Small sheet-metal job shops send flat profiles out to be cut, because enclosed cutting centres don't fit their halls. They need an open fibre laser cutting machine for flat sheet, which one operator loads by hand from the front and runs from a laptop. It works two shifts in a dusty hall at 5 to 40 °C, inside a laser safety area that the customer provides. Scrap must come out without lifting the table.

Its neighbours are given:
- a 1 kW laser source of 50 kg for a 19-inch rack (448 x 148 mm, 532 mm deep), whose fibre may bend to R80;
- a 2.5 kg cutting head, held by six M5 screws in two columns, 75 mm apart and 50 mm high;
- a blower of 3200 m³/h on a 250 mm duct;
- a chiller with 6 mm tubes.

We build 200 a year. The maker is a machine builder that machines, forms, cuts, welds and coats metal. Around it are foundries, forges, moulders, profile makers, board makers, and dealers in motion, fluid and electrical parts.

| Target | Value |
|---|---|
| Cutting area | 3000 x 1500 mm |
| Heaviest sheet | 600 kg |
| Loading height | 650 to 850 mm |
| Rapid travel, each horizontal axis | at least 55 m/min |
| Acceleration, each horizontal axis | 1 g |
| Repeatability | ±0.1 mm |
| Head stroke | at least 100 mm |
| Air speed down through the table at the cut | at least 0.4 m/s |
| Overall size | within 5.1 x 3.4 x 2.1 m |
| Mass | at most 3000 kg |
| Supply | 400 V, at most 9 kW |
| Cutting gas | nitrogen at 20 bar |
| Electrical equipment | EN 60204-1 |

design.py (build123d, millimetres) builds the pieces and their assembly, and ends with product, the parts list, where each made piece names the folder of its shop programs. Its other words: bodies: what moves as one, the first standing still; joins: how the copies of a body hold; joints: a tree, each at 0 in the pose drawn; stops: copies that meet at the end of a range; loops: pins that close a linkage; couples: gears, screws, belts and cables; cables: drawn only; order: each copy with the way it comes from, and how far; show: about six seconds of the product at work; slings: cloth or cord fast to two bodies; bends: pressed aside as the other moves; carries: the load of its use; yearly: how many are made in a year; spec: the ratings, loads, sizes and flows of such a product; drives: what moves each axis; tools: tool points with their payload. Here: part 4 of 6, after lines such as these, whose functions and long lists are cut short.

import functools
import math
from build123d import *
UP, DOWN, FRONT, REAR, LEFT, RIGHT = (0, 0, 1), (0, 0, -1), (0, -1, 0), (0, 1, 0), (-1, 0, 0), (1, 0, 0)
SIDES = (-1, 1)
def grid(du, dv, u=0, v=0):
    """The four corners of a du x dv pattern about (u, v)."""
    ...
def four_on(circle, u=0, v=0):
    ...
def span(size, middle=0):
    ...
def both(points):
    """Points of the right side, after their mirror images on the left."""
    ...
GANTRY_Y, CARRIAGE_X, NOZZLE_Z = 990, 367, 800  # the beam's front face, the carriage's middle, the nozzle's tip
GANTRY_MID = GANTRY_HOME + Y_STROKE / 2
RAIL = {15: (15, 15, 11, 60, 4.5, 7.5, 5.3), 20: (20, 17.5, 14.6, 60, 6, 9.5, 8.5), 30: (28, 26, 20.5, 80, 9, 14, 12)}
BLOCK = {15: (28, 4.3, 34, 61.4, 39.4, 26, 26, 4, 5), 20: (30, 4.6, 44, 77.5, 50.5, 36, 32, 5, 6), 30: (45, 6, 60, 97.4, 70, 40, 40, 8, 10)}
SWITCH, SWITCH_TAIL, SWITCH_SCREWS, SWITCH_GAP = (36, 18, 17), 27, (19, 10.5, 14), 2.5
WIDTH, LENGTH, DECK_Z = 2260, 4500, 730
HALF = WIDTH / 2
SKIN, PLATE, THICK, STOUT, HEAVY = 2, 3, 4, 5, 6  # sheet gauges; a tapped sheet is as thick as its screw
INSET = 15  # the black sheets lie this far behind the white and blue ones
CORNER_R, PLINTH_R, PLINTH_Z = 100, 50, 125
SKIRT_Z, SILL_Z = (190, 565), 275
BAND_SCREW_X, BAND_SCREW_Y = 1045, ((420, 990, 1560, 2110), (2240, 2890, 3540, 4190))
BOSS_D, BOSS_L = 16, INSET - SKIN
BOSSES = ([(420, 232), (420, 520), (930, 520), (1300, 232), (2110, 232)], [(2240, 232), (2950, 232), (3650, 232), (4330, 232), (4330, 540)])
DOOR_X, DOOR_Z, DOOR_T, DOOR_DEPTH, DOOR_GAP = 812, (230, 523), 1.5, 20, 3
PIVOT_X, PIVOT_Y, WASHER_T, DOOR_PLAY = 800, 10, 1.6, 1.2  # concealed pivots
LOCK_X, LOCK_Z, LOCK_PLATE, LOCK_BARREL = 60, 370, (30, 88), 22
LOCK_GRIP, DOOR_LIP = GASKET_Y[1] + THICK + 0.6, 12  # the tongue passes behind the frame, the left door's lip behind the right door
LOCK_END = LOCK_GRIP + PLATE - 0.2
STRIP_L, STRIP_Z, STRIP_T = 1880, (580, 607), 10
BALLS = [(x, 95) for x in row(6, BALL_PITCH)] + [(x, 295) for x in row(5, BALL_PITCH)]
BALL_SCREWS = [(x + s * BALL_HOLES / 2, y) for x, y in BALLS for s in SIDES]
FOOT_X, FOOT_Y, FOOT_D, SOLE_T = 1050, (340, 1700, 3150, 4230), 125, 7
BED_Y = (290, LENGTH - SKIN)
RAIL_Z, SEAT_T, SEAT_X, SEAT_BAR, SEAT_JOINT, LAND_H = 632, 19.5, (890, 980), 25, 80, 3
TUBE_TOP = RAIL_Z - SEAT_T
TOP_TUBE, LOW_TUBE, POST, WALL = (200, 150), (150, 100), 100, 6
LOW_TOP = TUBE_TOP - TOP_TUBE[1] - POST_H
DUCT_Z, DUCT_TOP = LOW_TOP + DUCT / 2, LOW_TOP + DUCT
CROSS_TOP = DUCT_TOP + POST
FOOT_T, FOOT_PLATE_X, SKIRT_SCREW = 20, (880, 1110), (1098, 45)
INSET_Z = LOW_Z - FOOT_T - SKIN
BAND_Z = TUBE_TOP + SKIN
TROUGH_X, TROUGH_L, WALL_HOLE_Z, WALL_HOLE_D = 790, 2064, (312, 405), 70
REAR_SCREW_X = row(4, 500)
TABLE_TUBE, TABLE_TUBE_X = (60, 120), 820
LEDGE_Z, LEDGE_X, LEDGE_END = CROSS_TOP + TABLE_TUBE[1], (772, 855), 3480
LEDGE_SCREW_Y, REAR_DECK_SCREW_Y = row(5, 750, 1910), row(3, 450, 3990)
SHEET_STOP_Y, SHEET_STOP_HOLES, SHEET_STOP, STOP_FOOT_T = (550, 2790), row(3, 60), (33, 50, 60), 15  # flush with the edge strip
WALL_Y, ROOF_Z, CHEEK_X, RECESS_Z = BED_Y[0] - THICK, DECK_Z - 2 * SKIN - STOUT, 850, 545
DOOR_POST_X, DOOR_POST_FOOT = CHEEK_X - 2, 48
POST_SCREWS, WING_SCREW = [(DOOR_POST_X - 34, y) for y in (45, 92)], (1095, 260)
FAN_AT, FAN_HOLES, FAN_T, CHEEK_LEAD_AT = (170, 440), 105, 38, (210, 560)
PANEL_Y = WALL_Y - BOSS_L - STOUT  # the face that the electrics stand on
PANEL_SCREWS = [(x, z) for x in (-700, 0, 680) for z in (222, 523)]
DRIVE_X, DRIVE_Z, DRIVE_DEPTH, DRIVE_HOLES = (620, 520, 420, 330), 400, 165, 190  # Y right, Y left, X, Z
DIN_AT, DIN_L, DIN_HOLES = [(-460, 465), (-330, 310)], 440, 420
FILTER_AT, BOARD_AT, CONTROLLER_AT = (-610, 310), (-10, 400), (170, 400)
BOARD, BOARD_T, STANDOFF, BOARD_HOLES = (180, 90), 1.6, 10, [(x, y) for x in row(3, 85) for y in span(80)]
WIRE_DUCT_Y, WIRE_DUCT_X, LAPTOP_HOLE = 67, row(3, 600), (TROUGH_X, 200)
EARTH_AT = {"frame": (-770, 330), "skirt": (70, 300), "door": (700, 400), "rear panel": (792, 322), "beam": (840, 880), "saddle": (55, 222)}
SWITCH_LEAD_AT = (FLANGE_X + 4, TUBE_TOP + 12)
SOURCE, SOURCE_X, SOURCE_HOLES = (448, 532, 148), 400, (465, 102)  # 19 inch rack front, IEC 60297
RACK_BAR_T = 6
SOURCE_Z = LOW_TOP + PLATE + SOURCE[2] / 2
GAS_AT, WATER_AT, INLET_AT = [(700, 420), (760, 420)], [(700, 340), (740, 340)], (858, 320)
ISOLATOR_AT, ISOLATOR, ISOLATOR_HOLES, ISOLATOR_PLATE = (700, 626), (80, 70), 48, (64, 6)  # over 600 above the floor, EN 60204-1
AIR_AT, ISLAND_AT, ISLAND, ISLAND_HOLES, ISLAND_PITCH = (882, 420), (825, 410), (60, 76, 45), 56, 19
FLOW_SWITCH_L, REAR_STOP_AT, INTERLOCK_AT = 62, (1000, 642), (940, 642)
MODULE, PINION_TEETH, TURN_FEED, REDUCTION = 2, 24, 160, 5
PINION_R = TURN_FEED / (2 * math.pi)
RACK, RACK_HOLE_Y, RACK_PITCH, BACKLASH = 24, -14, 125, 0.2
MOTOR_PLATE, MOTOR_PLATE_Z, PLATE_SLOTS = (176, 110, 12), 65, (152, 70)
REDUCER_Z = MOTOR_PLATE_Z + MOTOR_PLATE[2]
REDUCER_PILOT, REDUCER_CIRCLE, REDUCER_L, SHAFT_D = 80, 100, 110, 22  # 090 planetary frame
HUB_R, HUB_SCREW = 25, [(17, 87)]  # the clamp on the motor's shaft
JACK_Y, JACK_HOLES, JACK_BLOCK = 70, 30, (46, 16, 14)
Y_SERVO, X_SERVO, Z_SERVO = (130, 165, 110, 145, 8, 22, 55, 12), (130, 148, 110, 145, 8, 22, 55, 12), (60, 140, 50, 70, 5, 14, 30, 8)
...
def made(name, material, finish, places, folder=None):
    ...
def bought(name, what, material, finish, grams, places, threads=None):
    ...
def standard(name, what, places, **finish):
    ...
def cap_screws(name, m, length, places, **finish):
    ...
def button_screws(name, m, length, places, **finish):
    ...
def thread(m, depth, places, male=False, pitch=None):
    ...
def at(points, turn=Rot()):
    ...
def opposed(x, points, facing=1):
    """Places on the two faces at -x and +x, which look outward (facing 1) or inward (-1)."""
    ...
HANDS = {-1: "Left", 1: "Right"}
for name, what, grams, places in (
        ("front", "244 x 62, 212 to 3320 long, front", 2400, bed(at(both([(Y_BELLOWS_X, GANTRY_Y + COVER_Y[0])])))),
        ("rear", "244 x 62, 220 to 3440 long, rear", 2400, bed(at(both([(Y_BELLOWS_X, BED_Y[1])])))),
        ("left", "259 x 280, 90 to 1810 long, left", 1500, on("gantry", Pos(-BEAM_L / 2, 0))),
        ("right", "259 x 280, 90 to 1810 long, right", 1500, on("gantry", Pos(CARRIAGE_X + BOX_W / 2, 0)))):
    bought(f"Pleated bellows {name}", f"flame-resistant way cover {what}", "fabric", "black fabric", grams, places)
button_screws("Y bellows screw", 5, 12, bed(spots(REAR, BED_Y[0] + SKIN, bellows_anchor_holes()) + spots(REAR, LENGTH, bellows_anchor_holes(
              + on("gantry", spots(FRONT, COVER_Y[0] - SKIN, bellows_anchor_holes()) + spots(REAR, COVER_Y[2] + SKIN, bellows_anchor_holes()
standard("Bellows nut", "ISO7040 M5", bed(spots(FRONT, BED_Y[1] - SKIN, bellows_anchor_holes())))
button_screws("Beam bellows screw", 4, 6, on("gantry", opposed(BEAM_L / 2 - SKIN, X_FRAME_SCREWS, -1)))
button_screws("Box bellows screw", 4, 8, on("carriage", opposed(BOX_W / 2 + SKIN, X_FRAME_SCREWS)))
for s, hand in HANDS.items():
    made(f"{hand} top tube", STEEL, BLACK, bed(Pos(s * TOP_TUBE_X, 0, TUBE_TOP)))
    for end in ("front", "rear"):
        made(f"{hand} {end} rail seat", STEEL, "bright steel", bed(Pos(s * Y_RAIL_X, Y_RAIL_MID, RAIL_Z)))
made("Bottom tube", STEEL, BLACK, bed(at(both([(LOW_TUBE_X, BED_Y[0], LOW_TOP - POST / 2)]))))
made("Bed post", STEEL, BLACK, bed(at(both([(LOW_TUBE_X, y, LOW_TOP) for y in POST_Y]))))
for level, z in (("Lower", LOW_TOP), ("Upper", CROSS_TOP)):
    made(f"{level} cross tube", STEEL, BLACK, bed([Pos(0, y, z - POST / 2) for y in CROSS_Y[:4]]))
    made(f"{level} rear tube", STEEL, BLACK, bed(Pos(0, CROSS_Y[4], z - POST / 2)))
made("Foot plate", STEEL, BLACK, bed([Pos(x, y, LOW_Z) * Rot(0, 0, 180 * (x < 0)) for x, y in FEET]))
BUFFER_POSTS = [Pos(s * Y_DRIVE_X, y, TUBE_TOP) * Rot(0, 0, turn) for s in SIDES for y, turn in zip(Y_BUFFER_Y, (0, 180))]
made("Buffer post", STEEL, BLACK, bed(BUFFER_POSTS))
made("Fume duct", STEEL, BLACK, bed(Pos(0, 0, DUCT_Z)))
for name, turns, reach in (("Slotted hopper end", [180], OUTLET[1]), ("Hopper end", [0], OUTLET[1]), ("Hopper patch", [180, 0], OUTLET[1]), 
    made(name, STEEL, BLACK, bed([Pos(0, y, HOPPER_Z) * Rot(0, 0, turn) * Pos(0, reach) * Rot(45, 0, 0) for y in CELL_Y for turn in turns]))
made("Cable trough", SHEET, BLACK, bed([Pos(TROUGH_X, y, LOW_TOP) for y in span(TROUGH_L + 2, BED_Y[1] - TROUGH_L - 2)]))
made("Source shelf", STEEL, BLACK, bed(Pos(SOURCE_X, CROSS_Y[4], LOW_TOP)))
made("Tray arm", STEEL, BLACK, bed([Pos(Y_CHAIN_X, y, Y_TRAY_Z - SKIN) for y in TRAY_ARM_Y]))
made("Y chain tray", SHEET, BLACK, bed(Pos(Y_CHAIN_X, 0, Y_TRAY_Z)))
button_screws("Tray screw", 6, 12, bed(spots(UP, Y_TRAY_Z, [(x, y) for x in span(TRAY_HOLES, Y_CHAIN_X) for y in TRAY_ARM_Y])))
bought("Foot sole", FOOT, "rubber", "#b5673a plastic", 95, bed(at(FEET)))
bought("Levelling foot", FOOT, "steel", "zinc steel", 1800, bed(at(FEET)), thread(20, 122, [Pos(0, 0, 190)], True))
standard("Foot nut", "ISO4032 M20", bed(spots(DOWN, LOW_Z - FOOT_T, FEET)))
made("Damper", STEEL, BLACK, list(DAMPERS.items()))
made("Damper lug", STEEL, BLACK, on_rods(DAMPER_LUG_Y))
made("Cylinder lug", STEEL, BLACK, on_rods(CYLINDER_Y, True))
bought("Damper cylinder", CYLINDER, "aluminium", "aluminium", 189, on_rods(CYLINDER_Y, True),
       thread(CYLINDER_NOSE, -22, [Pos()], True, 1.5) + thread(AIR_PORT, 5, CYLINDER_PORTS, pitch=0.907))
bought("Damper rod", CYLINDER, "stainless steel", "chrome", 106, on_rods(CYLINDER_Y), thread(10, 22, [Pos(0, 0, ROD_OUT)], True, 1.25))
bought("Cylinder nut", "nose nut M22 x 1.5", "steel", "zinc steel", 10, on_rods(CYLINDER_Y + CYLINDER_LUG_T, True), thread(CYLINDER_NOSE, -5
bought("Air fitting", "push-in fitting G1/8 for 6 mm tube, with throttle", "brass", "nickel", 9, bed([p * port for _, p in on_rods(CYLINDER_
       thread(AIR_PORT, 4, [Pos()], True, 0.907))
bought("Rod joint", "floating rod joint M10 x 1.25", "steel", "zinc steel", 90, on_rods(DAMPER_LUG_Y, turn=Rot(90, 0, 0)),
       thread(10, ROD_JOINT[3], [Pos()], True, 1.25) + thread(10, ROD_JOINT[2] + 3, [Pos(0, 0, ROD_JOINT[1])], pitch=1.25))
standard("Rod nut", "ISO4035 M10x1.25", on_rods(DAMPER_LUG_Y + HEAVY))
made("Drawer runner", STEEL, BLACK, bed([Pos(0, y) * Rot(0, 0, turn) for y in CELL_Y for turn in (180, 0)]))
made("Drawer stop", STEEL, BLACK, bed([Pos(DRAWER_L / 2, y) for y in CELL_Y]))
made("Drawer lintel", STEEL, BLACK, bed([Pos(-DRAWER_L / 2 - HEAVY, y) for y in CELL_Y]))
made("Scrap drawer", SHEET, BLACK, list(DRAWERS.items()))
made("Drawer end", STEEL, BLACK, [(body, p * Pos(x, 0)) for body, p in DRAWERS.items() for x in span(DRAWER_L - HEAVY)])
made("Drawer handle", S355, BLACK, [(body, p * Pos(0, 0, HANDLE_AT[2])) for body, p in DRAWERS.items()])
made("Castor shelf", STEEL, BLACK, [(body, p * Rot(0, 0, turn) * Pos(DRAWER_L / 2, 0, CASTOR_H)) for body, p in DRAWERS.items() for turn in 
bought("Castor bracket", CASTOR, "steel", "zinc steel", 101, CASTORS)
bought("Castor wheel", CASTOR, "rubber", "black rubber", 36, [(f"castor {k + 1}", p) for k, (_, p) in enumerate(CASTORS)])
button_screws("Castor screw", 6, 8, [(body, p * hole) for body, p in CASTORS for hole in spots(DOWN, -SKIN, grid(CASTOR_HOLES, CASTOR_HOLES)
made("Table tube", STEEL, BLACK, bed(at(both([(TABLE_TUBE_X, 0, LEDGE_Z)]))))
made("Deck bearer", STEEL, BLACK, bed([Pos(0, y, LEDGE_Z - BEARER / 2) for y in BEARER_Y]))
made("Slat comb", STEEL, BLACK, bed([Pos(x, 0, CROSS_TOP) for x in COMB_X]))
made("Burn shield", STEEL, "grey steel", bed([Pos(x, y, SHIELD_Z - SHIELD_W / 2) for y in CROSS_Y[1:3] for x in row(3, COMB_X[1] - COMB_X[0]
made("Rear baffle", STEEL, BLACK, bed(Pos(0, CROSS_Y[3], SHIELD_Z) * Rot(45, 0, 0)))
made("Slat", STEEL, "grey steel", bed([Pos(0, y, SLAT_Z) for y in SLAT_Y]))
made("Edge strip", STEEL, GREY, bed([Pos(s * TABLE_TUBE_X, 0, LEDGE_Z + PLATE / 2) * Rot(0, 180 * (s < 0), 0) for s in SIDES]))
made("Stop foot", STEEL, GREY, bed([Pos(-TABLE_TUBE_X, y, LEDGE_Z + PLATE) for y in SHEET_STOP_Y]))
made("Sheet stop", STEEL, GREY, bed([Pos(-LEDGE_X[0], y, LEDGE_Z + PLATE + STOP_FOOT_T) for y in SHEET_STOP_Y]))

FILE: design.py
made("Rear deck", STEEL, BLACK, bed(Pos(0, 0, LEDGE_Z)))
button_screws("Table screw", 6, 10, bed(spots(UP, LEDGE_Z + PLATE, both([(TABLE_TUBE_X, y) for y in LEDGE_SCREW_Y + REAR_DECK_SCREW_Y]))), finish="zinc steel")
cap_screws("Sheet stop screw", 8, 30, bed(spots(UP, LEDGE_Z + PLATE + STOP_FOOT_T, [(-TABLE_TUBE_X, y + d) for y in SHEET_STOP_Y for d in SHEET_STOP_HOLES])), finish="zinc steel")

# Front cabinet
made("Cabinet wall", STEEL, BLACK, bed(Pos(0, WALL_Y)))
made("Bellows bar", STEEL, BLACK, bed(at(both([(Y_BELLOWS_X, WALL_Y, Y_FRAME_SCREWS[0][1])]))))
made("Cabinet floor", STEEL, BLACK, bed(Pos(0, 0, SKIRT_Z[0])))
made("Cabinet cheek", STEEL, BLACK, bed(at(both([(CHEEK_X + THICK / 2, 0)]))))
made("Cabinet roof", STEEL, BLACK, bed(Pos(0, 0, ROOF_Z)))
made("Front plinth", SHEET, BLACK, bed(Pos(0, 0, PLINTH_Z)))
made("Front recess", SHEET, BLACK, bed(Pos(0, 0, RECESS_Z)))
made("Front skirt", SHEET, WHITE, bed(Pos()))
made("Skirt sill", SHEET, WHITE, bed(Pos(0, 0, SKIRT_Z[0])))
made("Skirt ledge", SHEET, WHITE, bed(Pos(0, 0, SKIRT_Z[1] - SKIN)), "front_ledge")
made("Front band", SHEET, BLUE, bed(Pos(0, 0, BAND_Z)))
made("Band ledge", SHEET, BLUE, bed(Pos(0, 0, BAND_Z)), "front_ledge")
made("Band plate", SHEET, BLUE, bed(Pos(0, 0, ROOF_Z + STOUT)))
made("Loading deck", SHEET, "#26272c paint", bed(Pos(0, 0, DECK_Z - SKIN)))
made("Green strip", "acrylic", GREEN, bed(Pos(0, INSET, STRIP_Z[0])))
bought("Ball unit", "ball transfer unit 25.4, solid steel body, two-hole flange, 200 kg", "steel", "chrome", 260, bed(spots(UP, DECK_Z, BALLS)))  # three carry the 600 kg sheet
button_screws("Ball unit screw", 5, 12, bed(spots(UP, DECK_Z + PLATE, BALL_SCREWS)), finish="zinc steel")
made("Skirt tab", STEEL, WHITE, bed([Pos(x, y, SKIRT_Z[0]) * Rot(0, 0, 180 * (x < 0)) for x, y in both([WING_SCREW])]))
button_screws("Skirt screw", 6, 10, bed(spots(DOWN, SKIRT_Z[0] - THICK, both([*POST_SCREWS, WING_SCREW]))))
made("Door rail", STEEL, WHITE, bed([Pos(0, 0, z + s * THICK / 2) for s, z in zip(SIDES, DOOR_Z)]))
made("Door frame", STEEL, WHITE, bed(Pos()))
bought("Door gasket", "self-adhesive EPDM sponge strip 13 x 16, 4.1 m, soft semi-closed grade, 5 to 8 kPa at 25%", "foam", "black rubber", 110, bed(Pos()))
PIVOTS = both([(PIVOT_X, PIVOT_Y)])
for s, hand in HANDS.items():
    made(f"{hand} door post", STEEL, WHITE, bed(Pos(s * DOOR_POST_X, 0, SKIRT_Z[0])))
    made(f"{hand} door", SHEET, WHITE, on(f"{hand.lower()} door", Pos(s * PIVOT_X, PIVOT_Y, DOOR_Z[0] + WASHER_T)))
standard("Door pin", "ISO2338 6x12", bed(spots(UP, DOOR_Z[0] - THICK, PIVOTS) + spots(DOWN, DOOR_Z[1] + THICK, PIVOTS)))
standard("Door washer", "NYLON M6", bed(spots(UP, DOOR_Z[0], PIVOTS)))
LOCK, LOCK_NAME = spots(FRONT, 0, [(LOCK_X, LOCK_Z)])[0], "flush quarter-turn cabinet lock 30 x 88, with key"
bought("Lock body", LOCK_NAME, "zinc", "chrome", 90, on("right door", LOCK), thread(LOCK_BARREL, 22, [Pos()], True, 1.5))
bought("Barrel nut", "panel nut M22 x 1.5", "steel", "zinc steel", 10, on("right door", LOCK * Pos(0, 0, -DOOR_T) * Rot(180, 0, 0))
       + bed(spots(LEFT, CONSOLE_X + WEDGE_W / 2 - SKIN, [STOP_AT]) + spots(FRONT, BED_Y[1], both([REAR_STOP_AT]))), thread(LOCK_BARREL, -5, [Pos()], pitch=1.5))
bought("Lock handle", LOCK_NAME, "zinc", "chrome", 60, on("lock", LOCK), thread(5, 10, spots(DOWN, -LOCK_END, [(0, 0)])))
bought("Lock tongue", "lock tongue 46 with lead-in, square 8", "steel", "zinc steel", 31, on("lock", LOCK))
button_screws("Tongue screw", 5, 8, on("lock", LOCK * Pos(0, 0, -LOCK_GRIP - PLATE) * Rot(180, 0, 0)))

# Electrics
def on_panel(points, out=0):
    return bed(spots(FRONT, PANEL_Y - out, points))


def stands_at(*points):
    return bed([Pos(x, PANEL_Y, z) for x, z in points])


DIN_UNITS = {name: (x + along, z) for (x, z), units in zip(DIN_AT, (
    {"Main breaker": -165, "Drive breaker": -90, "Laser breaker": -33, "Control breaker": 6, "Contactor": 55, "Drive terminals": 122, "Z breaker": 180},
    {"Earth terminals": -150, "Power supply": -35, "Laptop supply": 60, "Safety relay": 125})) for name, along in units.items()}
made("Back plate", STEEL, "zinc steel", stands_at((0, 0)))
button_screws("Back plate screw", 6, 12, on_panel(PANEL_SCREWS))
bought("Axis drive", "servo drive 400 V 1.5 kW, 5.4 A, 14 A peak, with safe torque off, quick stop, braking resistor and 24 V logic", "PC-ABS", "light grey plastic", 1800, stands_at(*[(x, DRIVE_Z) for x in DRIVE_X[:3]]))
bought("Z drive", "servo drive 230 V 400 W, 2.8 A, 10 A peak, with safe torque off, quick stop, braking resistor and 24 V logic", "PC-ABS", "light grey plastic", 1000, stands_at((DRIVE_X[3], DRIVE_Z)))
button_screws("Drive screw", 5, 8, on_panel(DRIVE_SCREWS, SKIN))
bought("Mains filter", "three-phase mains filter 400 V 20 A", "steel", "zinc steel", 1200, stands_at(FILTER_AT))
bought("Motion controller", "laser cutting motion controller 24 V 10 W, Ethernet", "aluminium", "dark grey paint", 700, stands_at(CONTROLLER_AT))
button_screws("Case screw", 4, 6, on_panel(CASE_SCREWS, SKIN) + on_panel(DIN_SCREWS, 1))
bought("DIN rail", f"top hat rail EN 60715 35 x 7.5, {DIN_L} long", "steel", "zinc steel", 150, stands_at(*DIN_AT))
for name, what, grams in (("Main breaker", "circuit breaker 4-pole 400 V C32", 480), ("Drive breaker", "circuit breaker 4-pole 400 V C16", 480),
                          ("Laser breaker", "circuit breaker 2-pole 400 V C20", 240), ("Control breaker", "circuit breaker 2-pole 400 V C6", 240),
                          ("Contactor", "contactor 4-pole 400 V 25 A, coil 24 V", 380), ("Earth terminals", "earth terminal block, 12 x 2 ways of 6 mm2", 300),
                          ("Drive terminals", "distribution terminal block, 4-pole 400 V 40 A", 180), ("Z breaker", "circuit breaker 2-pole 400 V C4", 240),
                          ("Power supply", "switch-mode supply 230 V to 24 V, 240 W", 620), ("Laptop supply", "DC converter 24 V to 19 V, 60 W", 220),
                          ("Safety relay", "two-channel safety relay 24 V, monitored reset, three instant and three delayed contacts", 360)):
    bought(name, f"{what}, with DIN clip", "PA6 V0", "#9bc420 plastic" if "earth" in what else "light grey plastic", grams, stands_at(DIN_UNITS[name]))

bought("Standoff", "hexagon standoff M3 x 10, male and female", "brass", "brass", 2, on_panel(BOARD_SCREWS), thread(3, 6, [Pos()], True) + thread(3, 7, [Pos(0, 0, STANDOFF)]))
made("Terminal board", "FR4", "green", on_panel([BOARD_AT], STANDOFF))
button_screws("Board screw", 3, 6, on_panel(BOARD_SCREWS, STANDOFF + BOARD_T))
# Earth points: bed, skirt, both doors and rear panel on welded bosses, then beam and saddle; their faces are masked in coating
DOOR_EARTH = {s: spots(REAR, DOOR_T, [(s * EARTH_AT["door"][0], EARTH_AT["door"][1])])[0] * Rot(0, 0, 180 * (s < 0)) for s in SIDES}
EARTH_BOSSES = (bed([spots(FRONT, WALL_Y, [EARTH_AT["frame"]])[0] * Rot(0, 0, -90), spots(RIGHT, HEAVY - DOOR_POST_X, [EARTH_AT["skirt"]])[0] * Rot(0, 0, -90)])
                + on("left door", DOOR_EARTH[-1]) + on("right door", DOOR_EARTH[1]) + bed(spots(FRONT, BED_Y[1], [EARTH_AT["rear panel"]])[0] * Rot(0, 0, 180)))
made("Earth boss", STEEL, WHITE, EARTH_BOSSES[1:4], "panel_boss")
made("Black earth boss", STEEL, BLACK, EARTH_BOSSES[::4], "panel_boss")
EARTHS = ([(body, p * Pos(0, 0, BOSS_L)) for body, p in EARTH_BOSSES] + on("gantry", spots(REAR, BEAM_D, [EARTH_AT["beam"]]))
          + on("carriage", spots(UP, SADDLE_Z + BASE_T, [EARTH_AT["saddle"]])[0] * Rot(0, 0, 90)))
bought("Earth lug", "ring terminal M6, 6 mm2", "copper", "tin", 3, EARTHS)
button_screws("Earth screw", 6, 10, [(body, p * Pos(0, 0, 1)) for body, p in EARTHS])
bought("Wire duct", "slotted wiring duct 60 x 36, 1400 long", "PVC", "grey plastic", 480, bed(Pos(0, WIRE_DUCT_Y, SKIRT_Z[0])))
button_screws("Duct screw", 4, 6, bed(spots(UP, SKIRT_Z[0] + SKIN, [(x, WIRE_DUCT_Y) for x in WIRE_DUCT_X])))
bought("Cabinet fan", "cabinet fan 120 square, 230 V 20 W", "aluminium", "black paint", 550, bed(spots(RIGHT, -CHEEK_X, [FAN_AT])))
DUST_FILTER = "dust grille 120 square with G3 mat"  # the fan blows in through one, so the cabinet's seams leak outward
bought("Inlet filter", DUST_FILTER, "PA6", "black plastic", 45, bed(spots(RIGHT, FAN_T - CHEEK_X, [FAN_AT])))
cap_screws("Fan screw", 4, 45, bed(spots(RIGHT, FAN_T + PLATE - CHEEK_X, grid(FAN_HOLES, FAN_HOLES, *FAN_AT))))
bought("Outlet filter", DUST_FILTER, "PA6", "black plastic", 45, bed(spots(LEFT, CHEEK_X, [FAN_AT])))
button_screws("Filter screw", 4, 8, bed(spots(LEFT, CHEEK_X - PLATE, grid(FAN_HOLES, FAN_HOLES, *FAN_AT))))
for name, z in zip(("Wall grommet", "Mains grommet"), WALL_HOLE_Z):
    bought(name, "closed rubber cable entry grommet for a 70 hole in 4 sheet", "rubber", "black rubber", 35, bed(spots(FRONT, WALL_Y, [(TROUGH_X, z)])))
bought("Lead grommet", "rubber grommet for a 16 hole in 4 sheet", "rubber", "black rubber", 1,
       bed(spots(FRONT, WALL_Y, both([SWITCH_LEAD_AT])) + spots(UP, SKIRT_Z[0], [LAPTOP_HOLE]) + opposed(CHEEK_X, [CHEEK_LEAD_AT], -1)))
bought("Loom grommet", "rubber grommet for a 70 hole in 2 sheet", "rubber", "black rubber", 10, bed(spots(RIGHT, HALF - INSET, [(CABLE_SLOT_Y, Y_CHAIN[2][2])])))

# Side and rear cladding
for s, hand in HANDS.items():
    for end in ("front", "rear"):
        for kind, finish in (("inset", BLACK), ("panel", WHITE), ("band", BLUE)):
            made(f"{hand} {end} {kind}", SHEET, finish, bed(Pos(s * HALF, 0)))
for end in ("Front", "Rear"):
    made(f"{end} panel edge", SHEET, WHITE, bed(at(both([(HALF - SKIN - (BOSS_L - 0.5) / 2, 0)]))))
ARCH_SCREWS = both([(sum(STRAP_X) / 2, z) for z in STRAP_SCREW_Z])
made("Panel boss", STEEL, WHITE, bed(opposed(HALF - INSET, BOSSES[0] + BOSSES[1])))
made("Black boss", STEEL, BLACK, bed(spots(FRONT, WALL_Y, PANEL_SCREWS)) + on("gantry", spots(FRONT, COVER_Y[0], ARCH_SCREWS)), "panel_boss")
button_screws("Panel screw", 6, 12, bed(opposed(HALF - INSET - SKIN, BOSSES[0] + BOSSES[1], -1)))
button_screws("Band screw", 6, 10, bed(spots(UP, BAND_Z + SKIN, both([(BAND_SCREW_X, y) for ys in BAND_SCREW_Y for y in ys]))))
button_screws("Sill screw", 6, 12, bed(spots(DOWN, INSET_Z, both([(SKIRT_SCREW[0], y + SKIRT_SCREW[1]) for y in FOOT_Y]))))
made("Rear panel", SHEET, BLACK, bed(Pos(0, LENGTH)))
made("Duct spigot", STEEL, BLACK, bed(spots(REAR, LENGTH, [(0, DUCT_Z)])))
button_screws("Rear screw", 6, 8, bed(spots(REAR, LENGTH, [(x, z - POST / 2) for x in REAR_SCREW_X for z in (LOW_TOP, CROSS_TOP)])))

# Rear bay
bought("Laser source", "fibre laser source, 1 kW of light, 230 V 3600 W, water cooled, 19 inch, 10 m fibre for bends of R80", "steel", "dark grey paint", 50000,
       bed(Pos(SOURCE_X, LENGTH, SOURCE_Z)))
made("Source bar", STEEL, BLACK, bed([Pos(SOURCE_X + s * SOURCE_HOLES[0] / 2, BED_Y[1] - RACK_BAR_T / 2, SOURCE_Z) * Rot(0, 0, 180 * (s < 0)) for s in SIDES]))
button_screws("Source screw", 5, 12, bed(spots(REAR, LENGTH + PLATE, grid(*SOURCE_HOLES, SOURCE_X, SOURCE_Z))))
BULKHEAD = thread(16, -16, [Pos()], True, 1.5)
bought("Gas valve", "2/2 solenoid valve 24 V 8 W, 30 bar, bulkhead inlet", "brass", "brass", 420, bed(spots(REAR, BED_Y[1], GAS_AT)), BULKHEAD)
for name, place in (("Water union", WATER_AT[0]), ("Air union", AIR_AT)):
    bought(name, "push-in bulkhead union for 6 mm tube", "brass", "nickel", 35, bed(spots(REAR, BED_Y[1], [place])), BULKHEAD)
bought("Flow switch", "water flow switch 1 l/min, reed contact 24 V, bulkhead outlet, for 6 mm tube", "brass", "brass", 150, bed(spots(REAR, BED_Y[1], WATER_AT[1:])), BULKHEAD)
bought("Interlock socket", "4-pole panel socket M16 x 1.5, for the contacts of the safety area's doors", "brass", "nickel", 35, bed(spots(REAR, BED_Y[1], [INTERLOCK_AT])), BULKHEAD)
bought("Valve island", "manifold of three 5/2 solenoid air valves 24 V 1 W, push-in ports for 6 mm tube", "aluminium", "aluminium", 330, bed(Pos(ISLAND_AT[0], BED_Y[1], ISLAND_AT[1])),
       thread(4, 10, spots(REAR, 0, [(0, z) for z in span(ISLAND_HOLES)])))
button_screws("Island screw", 4, 10, bed(spots(REAR, LENGTH, [(ISLAND_AT[0], z) for z in span(ISLAND_HOLES, ISLAND_AT[1])])))
bought("Bulkhead nut", "panel nut M16 x 1.5", "brass", "nickel", 6, bed(spots(REAR, LENGTH, [*GAS_AT, *WATER_AT, AIR_AT, INTERLOCK_AT])), thread(16, -5, [Pos()], pitch=1.5))
bought("Mains gland", "cable gland M32 x 1.5", "PA6", "black plastic", 30, bed(spots(REAR, LENGTH, [INLET_AT])), thread(32, 12, [Pos()], True, 1.5))
bought("Gland nut", "gland lock nut M32 x 1.5", "PA6", "black plastic", 4, bed(spots(FRONT, BED_Y[1], [INLET_AT])), thread(32, -6, [Pos()], pitch=1.5))
MAIN_SWITCH, AT_MAIN_SWITCH = "flush main switch 400 V 32 A, 4-pole, padlockable, plate 64 x 64, in an IP54 box", spots(REAR, LENGTH, [ISOLATOR_AT])
bought("Isolator box", MAIN_SWITCH, "PA6 V0", "light grey plastic", 320, bed(AT_MAIN_SWITCH), thread(4, 12, spots(UP, -SKIN, grid(ISOLATOR_HOLES, ISOLATOR_HOLES))))
bought("Isolator plate", MAIN_SWITCH, "ABS", "yellow plastic", 20, bed(AT_MAIN_SWITCH))
bought("Isolator knob", MAIN_SWITCH, "PA6", "red plastic", 16, on("main switch", AT_MAIN_SWITCH))
button_screws("Isolator screw", 4, 16, bed(spots(REAR, LENGTH + ISOLATOR_PLATE[1], grid(ISOLATOR_HOLES, ISOLATOR_HOLES, *ISOLATOR_AT))))

# Console
POST_FOOT = Pos(CONSOLE_X, CONSOLE_Y, STUB_Z)
made("Console stub", STEEL, BLACK, bed(Pos(STUB_END, CONSOLE_Y, STUB_Z)))
made("Stub cap", STEEL, BLACK, bed(Pos(STUB_END, CONSOLE_Y, STUB_Z)))
made("Console flange", STEEL, WHITE, bed(Pos(STUB_END + STUB_CAP_T, CONSOLE_Y, STUB_Z)))
cap_screws("Console screw", 8, 20, bed(spots(RIGHT, STUB_END + STUB_CAP_T + FLANGE_T, grid(STUB_HOLES, STUB_HOLES, CONSOLE_Y, STUB_Z))))
for name in ("Console spur", "Console post", "Console arm"):
    made(name, STEEL, WHITE, bed(POST_FOOT))
made("Console head", STEEL, WHITE, bed(Pos(CONSOLE_X, CONSOLE_Y, WEDGE[0][1])))
made("Console sleeve", STEEL, WHITE, bed(Pos(CONSOLE_X, CONSOLE_Y - CONSOLE_TUBE / 2)))
button_screws("Sleeve screw", 5, 6, bed(spots(FRONT, CONSOLE_Y - CONSOLE_TUBE / 2 - SKIN, [(CONSOLE_X, z) for z in SLEEVE_SCREW_Z])), finish="zinc steel")
made("Desk leg", S355, WHITE, bed([Pos(CONSOLE_X, y, STUB_Z + CONSOLE_TUBE / 2) for y in LEG_Y]))
bought("Round plug", "ribbed end plug for 22 x 3 tube", "LDPE", "white plastic", 3, bed(spots(RIGHT, LEG_END, [(y, DESK_Z - DESK_T - PLATE - LEG_D / 2) for y in LEG_Y])))
bought("Square plug", "ribbed end plug for 40 x 40 x 3 tube", "LDPE", "white plastic", 9,
       bed(spots(FRONT, ARM_END, [(CONSOLE_X, STUB_Z)]) + spots(DOWN, STUB_Z - CONSOLE_TUBE, [(CONSOLE_X, CONSOLE_Y)])))
made("Desk strap", STEEL, WHITE, bed([Pos(x, 0, DESK_Z - DESK_T) for x in DESK_STRAP_X]))
made("Desk", "plywood", BLACK, bed(Pos(DESK_X[0], 0, DESK_Z - DESK_T)))
standard("Desk screw", "TAPPING 4.2x13", bed(spots(DOWN, DESK_Z - DESK_T - PLATE, [(x, y) for x in DESK_STRAP_X for y in DESK_SCREW_Y])))
made("Console front", SHEET, WHITE, bed(Pos(CONSOLE_X, 0)))
made("Console back", SHEET, WHITE, bed(Pos(CONSOLE_X, 0)))
for s, hand in HANDS.items():
    made(f"{hand} console cheek", SHEET, WHITE, bed(Pos(CONSOLE_X + s * (WEDGE_W - SKIN) / 2, 0)))
bought("Blind grommet", "blind grommet for a 16 hole", "rubber", "black rubber", 2, bed(spots(LEFT, CONSOLE_X - WEDGE_W / 2, [PLUG_AT])))
bought("Stop button", "emergency stop button 22 mm, 40 mm head, twist release, 2 NC", "PA6", "red plastic", 30,
       bed(spots(RIGHT, CONSOLE_X + WEDGE_W / 2, [STOP_AT]) + spots(REAR, LENGTH, both([REAR_STOP_AT]))), thread(22, 13, [Pos()], True, 1.5))
bought("Reset button", "flush push button 16 mm, 24 V, 1 NO", "PA6", "black plastic", 10, bed(spots(LEFT, CONSOLE_X - WEDGE_W / 2, [RESET_AT])), thread(16, 12, [Pos()], True, 1))
bought("Reset nut", "panel nut M16 x 1", "brass", "nickel", 6, bed(spots(RIGHT, CONSOLE_X - WEDGE_W / 2 + SKIN, [RESET_AT])), thread(16, -5, [Pos()], pitch=1))
bought("Height controller", "capacitive height controller 24 V 10 W with display and keys", "ABS", "#3a3b44 plastic", 1300, bed(SCREEN_PLANE),
       thread(4, 8, spots(DOWN, 0, grid(SCREEN_HOLES, SCREEN_HOLES))))
button_screws("Screen screw", 4, 8, bed([SCREEN_PLANE * p for p in spots(DOWN, -PLATE, grid(SCREEN_HOLES, SCREEN_HOLES))]))
bought("Laptop pad", "laptop cooling pad 366 x 256", "ABS", "black plastic", 350, bed(Pos(*LAPTOP_AT, DESK_Z)))
bought("Laptop base", "laptop computer 15 inch", "ABS", "black plastic", 1700, bed(Pos(*LAPTOP_AT, DESK_Z + LAPTOP_PAD)))
bought("Laptop lid", "laptop computer 15 inch", "ABS", "black plastic", 400, bed(Pos(*LAPTOP_AT, DESK_Z + LAPTOP_PAD + LAPTOP[2]) * Rot(-LID_TILT, 0, 0)))

# Guides
def guide(axis, size, length, kn, grams, rails, blocks):
    what = f"profile rail and carriage {size}, standard, {length} long, {kn} kN"
    height, *_, along, across, m, deep = BLOCK[size]
    bought(f"{axis} rail", what, "bearing steel", "ground steel", grams[0], rails)
    bought(f"{axis} block", what, "bearing steel", "ground steel", grams[1], blocks, thread(m, deep, spots(UP, height, grid(along, across))))


ALONG_Y, ON_FRONT, UPRIGHT = Rot(0, 0, 90), Rot(90, 0, 0), Rot(90, 0, 90)
guide("Y", 30, Y_RAIL_L, 38.7, (16100, 880), bed(at(both([(Y_RAIL_X, Y_RAIL_MID, RAIL_Z)]), ALONG_Y)), on("gantry", at(both([(Y_RAIL_X, y, RAIL_Z) for y in Y_BLOCKS]), ALONG_Y)))
X_WAYS = [Pos(0, RIDGE_Y, RIDGE_Z), Pos(0, 0, FRONT_RAIL_Z) * ON_FRONT]
guide("X", 20, X_RAIL_L, 17.8, (3980, 300), on("gantry", X_WAYS), on("carriage", [way * Pos(s * X_BLOCK_X, 0) for way in X_WAYS for s in SIDES]))
guide("Z", 15, Z_RAIL_L, 11.4, (460, 180), on("carriage", at(both([(Z_RAIL_X, BASE_Y, Z_RAIL_MID)]), UPRIGHT)), on("slide", [Pos(x, BASE_Y, z) * UPRIGHT for x, z in Z_BLOCKS]))
GRIP = {size: RAIL[size][1] - RAIL[size][6] for size in RAIL}
cap_screws("Y rail screw", 8, 30, bed(spots(UP, RAIL_Z + GRIP[30], both(Y_RAIL_HOLES))))
cap_screws("X rail screw", 5, 20, on("gantry", [way * Pos(x, 0, GRIP[20]) for way in X_WAYS for x in rail_holes(20, X_RAIL_L)]))
cap_screws("Z rail screw", 4, 20, on("carriage", spots(FRONT, BASE_Y - GRIP[15], Z_RAIL_HOLES)))

# The three rack drives: the rack's body and place, the drive's body, the pinion's place along the rack, and the axis
RACK_DRIVES = {f"Y {hand.lower()}": ("bed", Pos(s * Y_RACK_X, Y_RACK_MID, RAIL_Z) * Rot(0, 0, -90 * s), "gantry", s * (GANTRY_MID - GANTRY_Y), "Y") for s, hand in HANDS.items()}
RACK_DRIVES["X"] = ("gantry", GANTRY * Pos(0, X_RACK_Y, BEAM_TOP), "carriage", CARRIAGE_X, "X")


def in_drives(places, part=None, axes="YX"):
    """Copies in each drive: on its carrier, or turning with its "pinion" or "rotor"."""
    return [(f"{name} {part}" if part else carrier, rack_at * Pos(x, PINION_R) * Rot(0, 0, -360 * x / TURN_FEED if part == "pinion" else 0) * p)
            for name, (_, rack_at, carrier, x, axis) in RACK_DRIVES.items() if axis in axes for p in places]


RACK_SET, REDUCER = "helical rack and pinion set, module 2, 24 teeth, ground DIN 6", "planetary reducer 090, 5:1, 3 arcmin, for a 130 motor"
MOTOR_Z, AT_REDUCER = REDUCER_Z + REDUCER_L, [Pos(0, 0, REDUCER_Z)]
for axis, length in (("Y", Y_RACK_L), ("X", X_RACK_L)):
    racks = [d[:2] for d in RACK_DRIVES.values() if d[4] == axis]
    bought(f"{axis} rack", RACK_SET, "hardened steel", "ground steel", round(4.1 * length), racks)
    cap_screws(f"{axis} rack screw", 6, 30, [(body, p * Pos(x, RACK_HOLE_Y, RACK - 7)) for body, p in racks for x in rack_holes(length)])
bought("Pinion", RACK_SET, "hardened steel", "ground steel", 560, in_drives([Pos()], "pinion"))
bought("Pinion key", "parallel key DIN 6885 A 6 x 6 x 28", "steel", "bright steel", 8, in_drives([Pos(7.5, 0, REDUCER_Z - 38)], "pinion"))
cap_screws("Pinion screw", 8, 25, in_drives(spots(DOWN, 12, [(0, 0)]), "pinion"))
bought("Reducer housing", REDUCER, "steel", "dark grey paint", 2600, in_drives(AT_REDUCER),
       thread(6, 12, spots(DOWN, 0, four_on(REDUCER_CIRCLE))) + thread(8, 15, spots(UP, REDUCER_L, four_on(Y_SERVO[3]))))
bought("Reducer output", REDUCER, "hardened steel", "bright steel", 1100, in_drives(AT_REDUCER, "pinion"), thread(8, 19, spots(DOWN, -56, [(0, 0)])))
bought("Reducer input", REDUCER, "hardened steel", "bright steel", 350, in_drives(AT_REDUCER, "rotor"), thread(5, 14, spots(REAR, -0.75, HUB_SCREW)))
cap_screws("Hub screw", 5, 16, in_drives([AT_REDUCER[0] * p for p in spots(REAR, 6, HUB_SCREW)], "rotor"))
made("Motor plate", ALUMINIUM, "aluminium", in_drives([Pos(0, 0, MOTOR_PLATE_Z)]))
cap_screws("Reducer screw", 6, 16, in_drives(spots(DOWN, MOTOR_PLATE_Z + 6.5, four_on(REDUCER_CIRCLE))))
standard("Slot washer", "ISO7089 M8", in_drives(spots(UP, REDUCER_Z, grid(*PLATE_SLOTS))))
cap_screws("Motor plate screw", 8, 25, in_drives(spots(UP, REDUCER_Z + WASHER_T, grid(*PLATE_SLOTS))))
made("Jack block", ALUMINIUM, "aluminium", in_drives([Pos(0, JACK_Y, MOTOR_PLATE_Z)]))
cap_screws("Jack block screw", 6, 25, in_drives(spots(UP, MOTOR_PLATE_Z + JACK_BLOCK[2], [(x, JACK_Y) for x in span(JACK_HOLES)])))
JACK_AT = [(0, MOTOR_PLATE_Z + JACK_BLOCK[2] / 2 + 1)]
standard("Jack screw", "ISO4026 M6x30", in_drives(spots(REAR, MOTOR_PLATE[1] / 2 + 30, JACK_AT)))
standard("Jack nut", "ISO4032 M6", in_drives(spots(REAR, JACK_Y + JACK_BLOCK[1] / 2, JACK_AT)))
cap_screws("Motor screw", 8, 25, in_drives(spots(UP, MOTOR_Z + Y_SERVO[7], four_on(Y_SERVO[3]))))
Z_MOTOR, plugs = Pos(0, SCREW_Y, BASE_Z[1] + BASE_T), []
for axis, servo, what, grams in (("Y", Y_SERVO, "400 V 1500 W, 7.2 N m, 2000 rpm, 130 flange", (5200, 2300)), ("X", X_SERVO, "400 V 1000 W, 4.8 N m, 2000 rpm, 130 flange", (4400, 1900)),
                                 ("Z", Z_SERVO, "230 V 400 W, 1.27 N m, 3000 rpm, 60 flange, 24 V brake", (1350, 500))):
    stators = on("carriage", Z_MOTOR) if axis == "Z" else [(body, Pos(p.position) * Rot(0, 0, -90)) for body, p in in_drives([Pos(0, 0, MOTOR_Z)], axes=axis)]
    rotors = on("Z screw", Z_MOTOR) if axis == "Z" else in_drives([Pos(0, 0, MOTOR_Z)], "rotor", axis)
    what = f"AC servo motor {what}, 23 bit encoder"
    bought(f"{axis} motor", what, "aluminium", "black paint", grams[0], stators, thread(16, -10, servo_sockets(servo), True, 1))
    bought(f"{axis} rotor", what, "steel", "bright steel", grams[1], rotors)
    plugs += [(body, p * socket) for body, p in stators for socket in servo_sockets(servo)]
bought("Motor plug", "keyed circular plug M16, 630 V 16 A", "zinc", "nickel", 40, plugs, thread(16, 9, [Pos(0, 0, 10)], pitch=1))

# Gantry
SHOE_TOP = SHOE_Z + SHOE_T
SEATS = both([(RISER_X, 0)])
for s, hand in HANDS.items():
    made(f"{hand} shoe", ALUMINIUM, "aluminium", on("gantry", Pos(s * Y_RAIL_X, 0, SHOE_Z)))
    made(f"{hand} inner cover", SHEET, WHITE, on("gantry", Pos(s * COVER_X[0], 0)))
    made(f"{hand} cover wrap", SHEET, WHITE, on("gantry", Pos(s * COVER_X[2], 0)))
    made(f"{hand} cover side", SHEET, WHITE, on("gantry", Pos(s * (COVER_X[2] - SKIN / 2), 0)))
cap_screws("Y block screw", 8, 20, on("gantry", spots(UP, SHOE_TOP - 9, both(Y_BLOCK_HOLES))))
made("Y dog", STEEL, "zinc steel", on("gantry", at(both([(Y_DRIVE_X, y, SHOE_Z) for y in DOG_Y]))))
cap_screws("Dog screw", 8, 25, on("gantry", spots(UP, SHOE_TOP - 9, both(Y_DOG_HOLES))))
RUBBER_BUFFER = ("rubber buffer 30 x 20, stud M8 x 20", "rubber", "black rubber", 35)
bought("Y buffer", *RUBBER_BUFFER, bed([p * spots(REAR, 0, [(0, Y_BUFFER_Z - TUBE_TOP)])[0] for p in BUFFER_POSTS]), thread(*BUFFER[2:], [Pos()], True))
made("Seat base", STEEL, BLACK, on("gantry", at(both([(RISER_X, 0, SHOE_TOP)]), Rot(0, 180, 0))))
made("Seat rib", STEEL, BLACK, on("gantry", [Pos(x + s * RIB_X, 0, SHOE_TOP + RISER_T) for x, _ in SEATS for s in SIDES]))
made("Seat web", STEEL, BLACK, on("gantry", [Pos(x, BEAM_D / 2, SHOE_TOP + RISER_T) for x, _ in SEATS]))
made("Seat top", STEEL, BLACK, on("gantry", spots(UP, BEAM_Z, SEATS)))
standard("Seat dowel", "ISO2338 8x24", on("gantry", spots(UP, SHOE_TOP - 14, [(RISER_X, y) for _, y in RISER_DOWELS])))
standard("Beam dowel", "ISO2338 8x24", on("gantry", spots(UP, BEAM_Z - RISER_T, both([(RISER_X, y) for _, y in BEAM_DOWELS]))))
SEAT_SCREWS = both(grid(*RISER_FOOT_HOLES, RISER_X, BEAM_D / 2))
bought("Seat washer", "thick washer DIN 6340, 28 x 10.5 x 4", "hardened steel", "blackened steel", 16, on("gantry", spots(UP, SHOE_TOP + RISER_T, SEAT_SCREWS)))
cap_screws("Seat screw", 10, 35, on("gantry", spots(UP, SHOE_TOP + RISER_T + THICK, SEAT_SCREWS)))
made("Beam", "aluminium 6063-T6", "aluminium", on("gantry", Pos(0, 0, BEAM_Z)))
cap_screws("Beam screw", 10, 30, on("gantry", spots(DOWN, BEAM_Z - RISER_T, both(grid(*RISER_TOP_HOLES, RISER_X, BEAM_D / 2)))))
made("Beam end plate", STEEL, BLACK, on("gantry", at(both([((BEAM_L + THICK) / 2, 0)]))))
button_screws("End plate screw", 5, 12, on("gantry", opposed(BEAM_L / 2 + THICK, BEAM_END_HOLES)))
made("X stop", ALUMINIUM, "aluminium", on("gantry", [Pos(s * X_STOP_X, X_STOP_Y, X_STOP_Z) * Rot(0, 0, 180 * (s < 0)) for s in SIDES]))
cap_screws("X stop screw", 8, 40, on("gantry", spots(UP, X_STOP_Z + X_STOP[2] - 9, X_STOP_HOLES)))
bought("X buffer", *RUBBER_BUFFER, on("gantry", opposed(X_STOP_X - X_STOP[0] / 2, [(X_STOP_Y, X_BUFFER_Z)], -1)), thread(*BUFFER[2:], [Pos()], True))
# The left Y drive has a home switch of its own, by which the controller squares the gantry
SWITCHES = (bed([Pos(side * Y_DRIVE_X, Y_SWITCH_Y[end], TUBE_TOP) * Rot(0, 0, 90 * SIDES[end]) for side, end in Y_SWITCHES])
            + on("gantry", [Pos(s * X_SWITCH_X, 0, X_SWITCH_Z) * ON_FRONT * Rot(0, 0, 180 * (s < 0)) for s in SIDES])
            + on("carriage", [Pos(Z_SWITCH_X, BASE_Y, z) * ON_FRONT * Rot(0, 0, -90) for z in Z_SWITCH_Z]))
bought("Limit switch", "inductive proximity sensor 18 x 17 x 36, 24 V, NPN NC, 5 mm", "ABS", "#e07818 plastic", 45, SWITCHES)
cap_screws("Switch screw", 3, 20, [(body, p * Pos(-SWITCH_SCREWS[0], y, SWITCH_SCREWS[2])) for body, p in SWITCHES for y in span(SWITCH_SCREWS[1])])
SHOE_EDGE = [(y, SHOE_Z + SHOE_T / 2) for y in SHOE_EDGE_Y]
button_screws("Inner cover screw", 5, 10, on("gantry", opposed(COVER_X[0], SHOE_EDGE, -1)))
made("Cover arch", STEEL, "#2c2c31 paint", on("gantry", at(both([(sum(STRAP_X) / 2, 0)]))))
button_screws("Arch screw", 6, 12, on("gantry", spots(REAR, COVER_Y[0] + SKIN, ARCH_SCREWS)))
made("Y chain arm", STEEL, WHITE, on("gantry", Pos(COVER_X[2], 0, Y_ARM_Z)))
made("Arm spacer", STEEL, "zinc steel", on("gantry", spots(UP, SHOE_TOP, ARM_SCREWS)))
cap_screws("Arm screw", 8, 80, on("gantry", spots(UP, Y_ARM_Z + HEAVY, ARM_SCREWS)))
made("X chain tray", SHEET, WHITE, on("gantry", Pos(0, 0, X_TRAY_Z)))
made("Tray bracket", STEEL, WHITE, on("gantry", [Pos(x, BEAM_D, X_TRAY_Z - SKIN) for x in TRAY_BRACKET_X]))
cap_screws("Bracket screw", 6, 12, on("gantry", spots(REAR, BEAM_D + THICK, [(x, z) for x in TRAY_BRACKET_X for z in TRAY_SCREW_Z])))
BEHIND = Rot(0, 0, 180)
bought("Oil pump", "timed lubrication pump 24 V 12 W, 0.4 l, three metered outlets", "PA6", "light grey plastic", 1400, on("gantry", Pos(PUMP_AT[0], BEAM_D, PUMP_AT[1]) * BEHIND))
bought("Sensor box", "M8 sensor distribution box 24 V", "PA6", "yellow plastic", 70,
       on("gantry", Pos(GANTRY_BOX_AT[0], BEAM_D, GANTRY_BOX_AT[1]) * BEHIND) + on("carriage", Pos(CARRIAGE_BOX_AT[0], SADDLE_REAR, CARRIAGE_BOX_AT[1]) * BEHIND))

EARS = [(body, p * ear) for name, pitch in (("Oil pump", PUMP_HOLES), ("Sensor box", BOX_HOLES)) for body, p in PLACES[name] for ear in spots(FRONT, -SKIN, [(x, 0) for x in span(pitch)])]
button_screws("Unit screw", 4, 8, EARS[:4])
button_screws("Mast unit screw", 4, 6, EARS[4:])
bought("Y oiler", "metering oil distributor, 3 ways, for 4 mm tube", "brass", "brass", 190, on("gantry", at(both([(*Y_OILER_AT, SHOE_TOP)]), Rot(0, 0, -90))))
bought("X oiler", "metering oil distributor, 5 ways, for 4 mm tube", "brass", "brass", 270, on("carriage", Pos(*X_OILER_AT, SADDLE_Z + BASE_T)))
cap_screws("Oiler screw", 4, 30, [(body, p * Pos(x, 0, OILER[1])) for name, ways in (("Y oiler", 3), ("X oiler", 5)) for body, p in PLACES[name] for x in oiler_holes(ways)])
OIL_WIPER = "rack oiler with felt 16 x 24, stud M8, for 4 mm tube"
WIPERS = on("gantry", spots(DOWN, SHOE_Z, both([(Y_DRIVE_X + WIPER_Y, Y_PINION - WIPER_X)]))) + on("carriage", spots(DOWN, SADDLE_Z, [(WIPER_X, X_DRIVE_Y + WIPER_Y)]))
bought("Wiper holder", OIL_WIPER, "brass", "brass", 26, WIPERS, thread(8, 10, [Pos()], True))
bought("Wiper felt", OIL_WIPER, "felt", "#d9d6cc fabric", 2, [(body, p * Pos(0, 0, WIPER_HOLDER[1])) for body, p in WIPERS])

# Carriage
SADDLE_TOP = SADDLE_Z + BASE_T
made("Saddle", ALUMINIUM, "aluminium", on("carriage", Pos(0, 0, SADDLE_Z)))
made("Z base", ALUMINIUM, "aluminium", on("carriage", Pos(0, BASE_Y, BASE_Z[0])))
made("Gusset", ALUMINIUM, "aluminium", on("carriage", at(both([(GUSSET_X, BASE_Y + BASE_T, SADDLE_TOP)]))))
made("Pinion guard", SHEET, BLACK, on("carriage", Pos(0, 0, SADDLE_Z)))
button_screws("Guard screw", 6, 12, on("carriage", spots(DOWN, SADDLE_Z - SKIN, GUARD_SCREWS)))
made("X striker", STEEL, "zinc steel", on("carriage", Pos(0, BASE_Y + BASE_T, STRIKER_Z)))
cap_screws("Striker screw", 6, 16, on("carriage", spots(FRONT, BASE_Y + 7, STRIKER_HOLES)))
made("X dog", STEEL, "zinc steel", on("carriage", at(both([(X_DOG_X, X_STOP_Y, SADDLE_Z)]), ALONG_Y)), "y_dog")
cap_screws("X dog screw", 8, 20, on("carriage", spots(UP, SADDLE_TOP - 9, X_DOG_HOLES)))
cap_screws("Saddle block screw", 5, 12, on("carriage", spots(UP, SADDLE_TOP - 8, TOP_BLOCK_HOLES)))
cap_screws("Base block screw", 5, 12, on("carriage", spots(FRONT, BASE_Y + 8, FRONT_BLOCK_HOLES)))
cap_screws("Gusset screw", 5, 20, on("carriage", spots(DOWN, SADDLE_Z + 6, GUSSET_UNDER) + spots(FRONT, BASE_Y + 6, GUSSET_FRONT)))
cap_screws("Base screw", 6, 20, on("carriage", spots(FRONT, BASE_Y + 7, [(x, SADDLE_Z + BASE_T / 2) for x in SADDLE_SCREW_X])))
made("Z motor mount", ALUMINIUM, "aluminium", on("carriage", Pos(0, SCREW_Y, BASE_Z[1])))
cap_screws("Mount screw", 6, 20, on("carriage", spots(UP, BASE_Z[1] + BASE_T - 7, [(x, BASE_Y + BASE_T / 2) for x in span(Z_MOUNT_HOLES)])))
cap_screws("Z motor screw", 5, 20, on("carriage", [Z_MOTOR * p for p in spots(UP, Z_SERVO[7], four_on(Z_SERVO[3]))]))
BALL_SCREW = f"ball screw and nut 16 x 10, thread {THREAD_Z[1] - THREAD_Z[0]} long, 10.8 kN"
SHOULDER, NUT_SEAT = Pos(0, SCREW_Y, THREAD_Z[1]), Pos(0, SCREW_Y, NUT_Z)
bought("Ball screw", BALL_SCREW, "bearing steel", "bright steel", 370, on("Z screw", SHOULDER),
       thread(16, THREAD_Z[1] - THREAD_Z[0], [Pos()], True, SCREW_LEAD) + thread(12, 14, [Pos(0, 0, 39)], True, 1))
bought("Ball nut", BALL_SCREW, "bearing steel", "grey steel", 241, on("slide", NUT_SEAT), thread(16, NUT_L, [Pos(0, 0, 10)], pitch=SCREW_LEAD))
for kind, z, what in zip(("Floating", "Fixed"), SUPPORT_Z, ("BF12, deep groove bearing 6000", "BK12, angular contact bearing pair 7001")):
    bought(f"{kind} support", f"bearing support unit {what}", "steel", "blackened steel", 330, on("carriage", Pos(0, SCREW_Y, z)))
    bought(f"{kind} race", f"bearing support unit {what}", "bearing steel", "bright steel", 40, on("Z screw", Pos(0, SCREW_Y, z)))
cap_screws("Support screw", 6, 40, on("carriage", spots(FRONT, BASE_Y - SUPPORT_GRIP, SUPPORT_SCREWS)))
bought("Bearing nut", "bearing lock nut M12 x 1", "steel", "blackened steel", 18, on("Z screw", SHOULDER * Pos(0, 0, SUPPORT_L[1])), thread(12, -12, [Pos()], pitch=1))
bought("Coupling", "disc coupling 32 x 38 with clamp hubs, bores 10 and 14", "aluminium", "aluminium", 70, on("Z screw", SHOULDER * Pos(0, 0, 40)))
bought("Z bumper", "polyurethane bumper ring 27 x 19 x 15", "rubber", "yellow plastic", 6, on("carriage", [Pos(0, SCREW_Y, THREAD_Z[0]), SHOULDER * Pos(0, 0, -BUMPER)]))
made("Chain mast", STEEL, BLACK, on("carriage", Pos(0, 0, SADDLE_TOP)))
cap_screws("Mast screw", 6, 16, on("carriage", spots(UP, SADDLE_TOP + THICK, MAST_SCREWS)))
made("Carriage box", SHEET, WHITE, on("carriage", Pos()))
made("Box back", SHEET, WHITE, on("carriage", Pos(0, BOX_Y[1])))
made("Nut plate", STEEL, WHITE, on("carriage", [p * Rot(0, 0, 180 * (p.position.X < 0)) for p in spots(FRONT, BOX_Y[1], BACK_SCREWS)] + opposed(BOX_W / 2 - SKIN, X_FRAME_SCREWS, -1)))
button_screws("Back screw", 4, 6, on("carriage", spots(REAR, BOX_Y[1] + SKIN, BACK_SCREWS)))
for name, opening, (body, place) in (("Motor", MOTOR_HATCH, on("carriage", AT_MOTOR_HATCH)[0]), ("Console", CONSOLE_HATCH, ("bed", Pos(CONSOLE_X, 0) * AT_CONSOLE_HATCH))):
    made(f"{name} hatch", SHEET, WHITE, [(body, place)])
    made(f"{name} hatch tab", STEEL, WHITE, [(body, place * Pos(x, y, -SKIN) * Rot(180, 0, 180 * (x < 0))) for x, y in hatch_screws(opening)], "nut_plate")
    button_screws(f"{name} hatch screw", 4, 8, [(body, place * Pos(*p, SKIN)) for p in hatch_screws(opening)])
BOX_STAYS = [(BOX_STAY_Y, SADDLE_Z + BASE_T / 2)]
made("Box spacer", STEEL, WHITE, on("carriage", opposed(BASE_W / 2, BOX_STAYS)))
button_screws("Stay screw", 6, 25, on("carriage", opposed(BOX_W / 2, BOX_STAYS)))
made("Box tab", STEEL, WHITE, on("carriage", [Pos(s * TAB_X, BASE_Y - PLATE / 2, TAB_SCREW_Z[0]) * Rot(0, 0, 180 * (s < 0)) for s in SIDES]))
button_screws("Box screw", 5, 12, on("carriage", spots(FRONT, BASE_Y - PLATE, both([(TAB_X, z) for z in TAB_SCREW_Z]))))
made("Z chain bracket", STEEL, WHITE, on("carriage", Pos(0, Z_CHAIN_Y[0] - END_H / 2, BOX_Z[2])))
bought("Pressure valve", "proportional pressure valve 0 to 1 MPa, 24 V 3 W", "aluminium", "#d9d6cc paint", 400, on("carriage", Pos(*VALVE_AT, BOX_Z[2])),
       thread(4, 10, spots(DOWN, 0, [(x, 0) for x in span(VALVE_HOLES)])))
button_screws("Valve screw", 4, 10, on("carriage", spots(DOWN, BOX_Z[2] - SKIN, [(x, VALVE_AT[1]) for x in span(VALVE_HOLES, VALVE_AT[0])])))
bought("Hose grommet", "rubber grommet for a 16 hole in 2 sheet", "rubber", "black rubber", 1, on("carriage", Pos(VALVE_AT[0], HOSE_HOLE_Y, BOX_Z[2])))
made("Hood wrap", SHEET, GREY, on("hood", Pos()))
made("Hood front", SHEET, GREY, on("hood", Pos(0, HOOD_Y[0])))
made("Hood stripe", "acrylic", GREEN, on("hood", Pos(0, HOOD_Y[0], STRIPE_Z[0])))
HINGES = [Pos((BOX_W + HINGE_D) / 2, (BOX_Y[0] + HOOD_Y[1]) / 2, z) for z in HINGE_Z]
bought("Hinge pin half", "weld-on flag hinge 50 x 30, barrel 10", STEEL, WHITE, 22, on("carriage", HINGES))
bought("Hinge cap half", "weld-on flag hinge 50 x 30, barrel 10", STEEL, GREY, 14, on("hood", HINGES))
LATCH, PLUNGER = Pos(*LATCH_AT), "index plunger M12x1.5, pin 6, travel 6, with rest position"
made("Latch tab", STEEL, WHITE, on("carriage", LATCH))
made("Keeper tab", STEEL, GREY, on("hood", LATCH * Pos(0, 0, LATCH_THREAD[1] + 1.5)))
bought("Latch body", PLUNGER, "steel", "zinc steel", 16, on("carriage", LATCH * Rot(180, 0, 0)), thread(*LATCH_THREAD, [Pos()], True, 1.5))
bought("Latch plunger", PLUNGER, "steel", "black plastic", 16, on("hood latch", LATCH * Rot(180, 0, 0)))
standard("Latch nut", "ISO4035 M12x1.5", on("carriage", LATCH * Pos(0, 0, THICK)))
HOOD_STOP = spots(FRONT, HOOD_Y[1], [HOOD_BUFFER_AT])[0] * Rot(0, 0, 180)
BUFFER_SEAT = HOOD_STOP * Pos(0, 0, 0.3 - HOOD_BUFFER[1])  # shut, the hood presses 0.3 into its buffer, and the plunger stands under its hole
made("Hood stop", STEEL, GREY, on("hood", HOOD_STOP), "nut_plate")
made("Buffer tab", STEEL, WHITE, on("carriage", BUFFER_SEAT * Pos(0, 0, -THICK)), "nut_plate")
bought("Hood buffer", "rubber buffer 15 x 15, stud M4 x 10", "rubber", "black rubber", 6, on("carriage", BUFFER_SEAT), thread(*HOOD_BUFFER[2:], [Pos()], True))

# Z slide and head
made("Z slide", ALUMINIUM, "aluminium", on("slide", Pos(0, SLIDE_Y)))
made("Z flag", SHEET, "zinc steel", on("slide", Pos(SLIDE_W / 2, SLIDE_Y)))
button_screws("Flag screw", 4, 8, on("slide", [Pos(0, SLIDE_Y) * p for p in spots(RIGHT, SLIDE_W / 2 + SKIN, FLAG_SCREWS)]))
made("Nut housing", ALUMINIUM, "aluminium", on("slide", NUT_SEAT))
cap_screws("Nut screw", 5, 20, on("slide", [NUT_SEAT * p for p in spots(UP, 10, four_on(NUT_CIRCLE))]))
cap_screws("Housing screw", 5, 16, on("slide", spots(FRONT, SLIDE_Y + 6, HOUSING_SCREWS)))
cap_screws("Z block screw", 4, 25, on("slide", spots(FRONT, SLIDE_Y + 9.5, Z_BLOCK_HOLES)))
made("Chain lifter", STEEL, "zinc steel", on("slide", Pos(0, SLIDE_Y)))
button_screws("Lifter screw", 5, 12, on("slide", spots(FRONT, SLIDE_Y - PLATE, LIFTER_SCREWS)))
bought("Cutting head", "fibre laser cutting head, f 100 / 125, with height sensor and QBH socket", "aluminium", "dark grey paint", 2200, on("slide", Pos(0, HEAD_Y)),
       thread(11, -7, [Pos(0, 0, 11)], pitch=0.75) + thread(*QBH_RING, [Pos(0, 0, HEAD_L)], True, 1))
QBH, AT_QBH = "water-cooled QBH plug with lock ring, the end of the source's fibre", on("slide", Pos(0, HEAD_Y, HEAD_L))
bought("Fibre plug", QBH, "stainless steel", "bright steel", 230, AT_QBH)
bought("Fibre lock ring", QBH, "stainless steel", "bright steel", 50, AT_QBH, thread(*QBH_RING, [Pos()], pitch=1))
bought("Nozzle", "laser nozzle 28, bore 1.5, M11 x 0.75", "copper", "chrome", 25, on("slide", Pos(0, HEAD_Y)), thread(11, -5, [Pos(0, 0, 11)], True, 0.75))
cap_screws("Head screw", 5, 16, on("slide", spots(FRONT, SLIDE_Y - 5, HEAD_SCREWS)))

# Cable chains: sizes, the two bodies, the way out of the fixed end, the way across the loop, and whether the axis counts along the first
CHAINS = {"Y": (Y_CHAIN, "bed", "gantry", REAR, UP, 1), "X": (X_CHAIN, "gantry", "carriage", LEFT, UP, -1), "Z": (Z_CHAIN, "carriage", "slide", UP, FRONT, 1)}


@functools.cache
def chain_shape(axis, travel=0):
    """Pivots (along, across) and headings of a chain's links, which lie on a straight, a half circle and a straight."""
    (count, r, start, end), _, _, way, _, sense = CHAINS[axis]
    goal = (Vector(end) - Vector(start)).dot(Vector(way)) + sense * travel

    def track(s, run):
        angle = min(max((s - run) / r, 0), math.pi)
        return min(s, run) + r * math.sin(angle) - max(s - run - math.pi * r, 0), r - r * math.cos(angle)
    run = (count * LINK_PITCH - math.pi * r + goal) / 2
    for _ in range(6):
        s, pivots = 0, [(0, 0)]
        for _ in range(count):
            for _ in range(6):
                s += LINK_PITCH - math.dist(track(s, run), pivots[-1])
            pivots.append(track(s, run))
        run += (goal - pivots[-1][0]) / 2
    return pivots, [math.degrees(math.atan2(abs(b[1] - a[1]), b[0] - a[0])) for a, b in zip(pivots, pivots[1:])]


def chain_bends(axis, travel=0):
    headings = chain_shape(axis, travel)[1]
    return [b - a for a, b in zip([0] + headings, headings)]


def chain_places(axis):
    (count, _, start, _), fixed, moving, way, across, _ = CHAINS[axis]
    pivots, headings = chain_shape(axis)
    bodies = [fixed, *(f"{axis} chain {k + 1}" for k in range(count)), moving]
    return [(body, Plane(start, x_dir=way, z_dir=across).location * Pos(u, 0, v) * Rot(0, -heading, 0))
            for body, (u, v), heading in zip(bodies, [(-LINK_PITCH, 0)] + pivots, [0, *headings, 180])]


LINKS = {axis: chain_places(axis) for axis in CHAINS}
CHAIN = "closed cable drag chain 46 x 66, pitch 73, R150, end brackets with brass inserts and tie combs"
bought("Chain start", CHAIN, "PA6", "black plastic", 90, [links[0] for links in LINKS.values()], [t for w in (UP, DOWN) for t in thread(5, 6, spots(w, w[2] * END_H / 2, grid(*END_HOLES, LINK_PITCH / 2)))])
bought("Chain link", CHAIN, "PA6", "black plastic", 125, [link for links in LINKS.values() for link in links[1:-1]])
bought("Chain end", CHAIN, "PA6", "black plastic", 90, [links[-1] for links in LINKS.values()], PIECES["Chain start"]["threads"])
bought("Chain pivots", CHAIN, "PA6", "#e8a81c plastic", 8, [link for links in LINKS.values() for link in links[1:]])
# No screw stands into the room of the cables
button_screws("Chain screw", 5, 8, bed(spots(DOWN, Y_TRAY_Z - SKIN, Y_START_HOLES)) + on("gantry", spots(DOWN, X_TRAY_Z - SKIN, X_START_HOLES))
              + on("carriage", spots(FRONT, Z_CHAIN_Y[0] - END_H / 2 - PLATE, Z_START_HOLES)) + on("slide", spots(REAR, Z_CHAIN_Y[1] + END_H / 2 + PLATE, Z_END_HOLES)))
button_screws("Y chain screw", 5, 12, on("gantry", spots(UP, Y_ARM_Z + HEAVY, Y_END_HOLES)))
button_screws("X chain screw", 5, 10, on("carriage", spots(DOWN, X_CHAIN[3][2] - END_H / 2 - THICK, X_END_HOLES)))


def placed(name, piece):
    return [place * piece for _, place in PLACES[name]]


# Joins and order of assembly

JOINS = []


def copies(name, *numbers):
    return [f"{name}-{k}" for k in numbers or range(1, len(PLACES[name]) + 1)]


def share(name, k, parts):
    """The k-th of so many equal shares of a piece's copies, from 0."""
    each = len(PLACES[name]) // parts
    return copies(name)[k * each:(k + 1) * each]
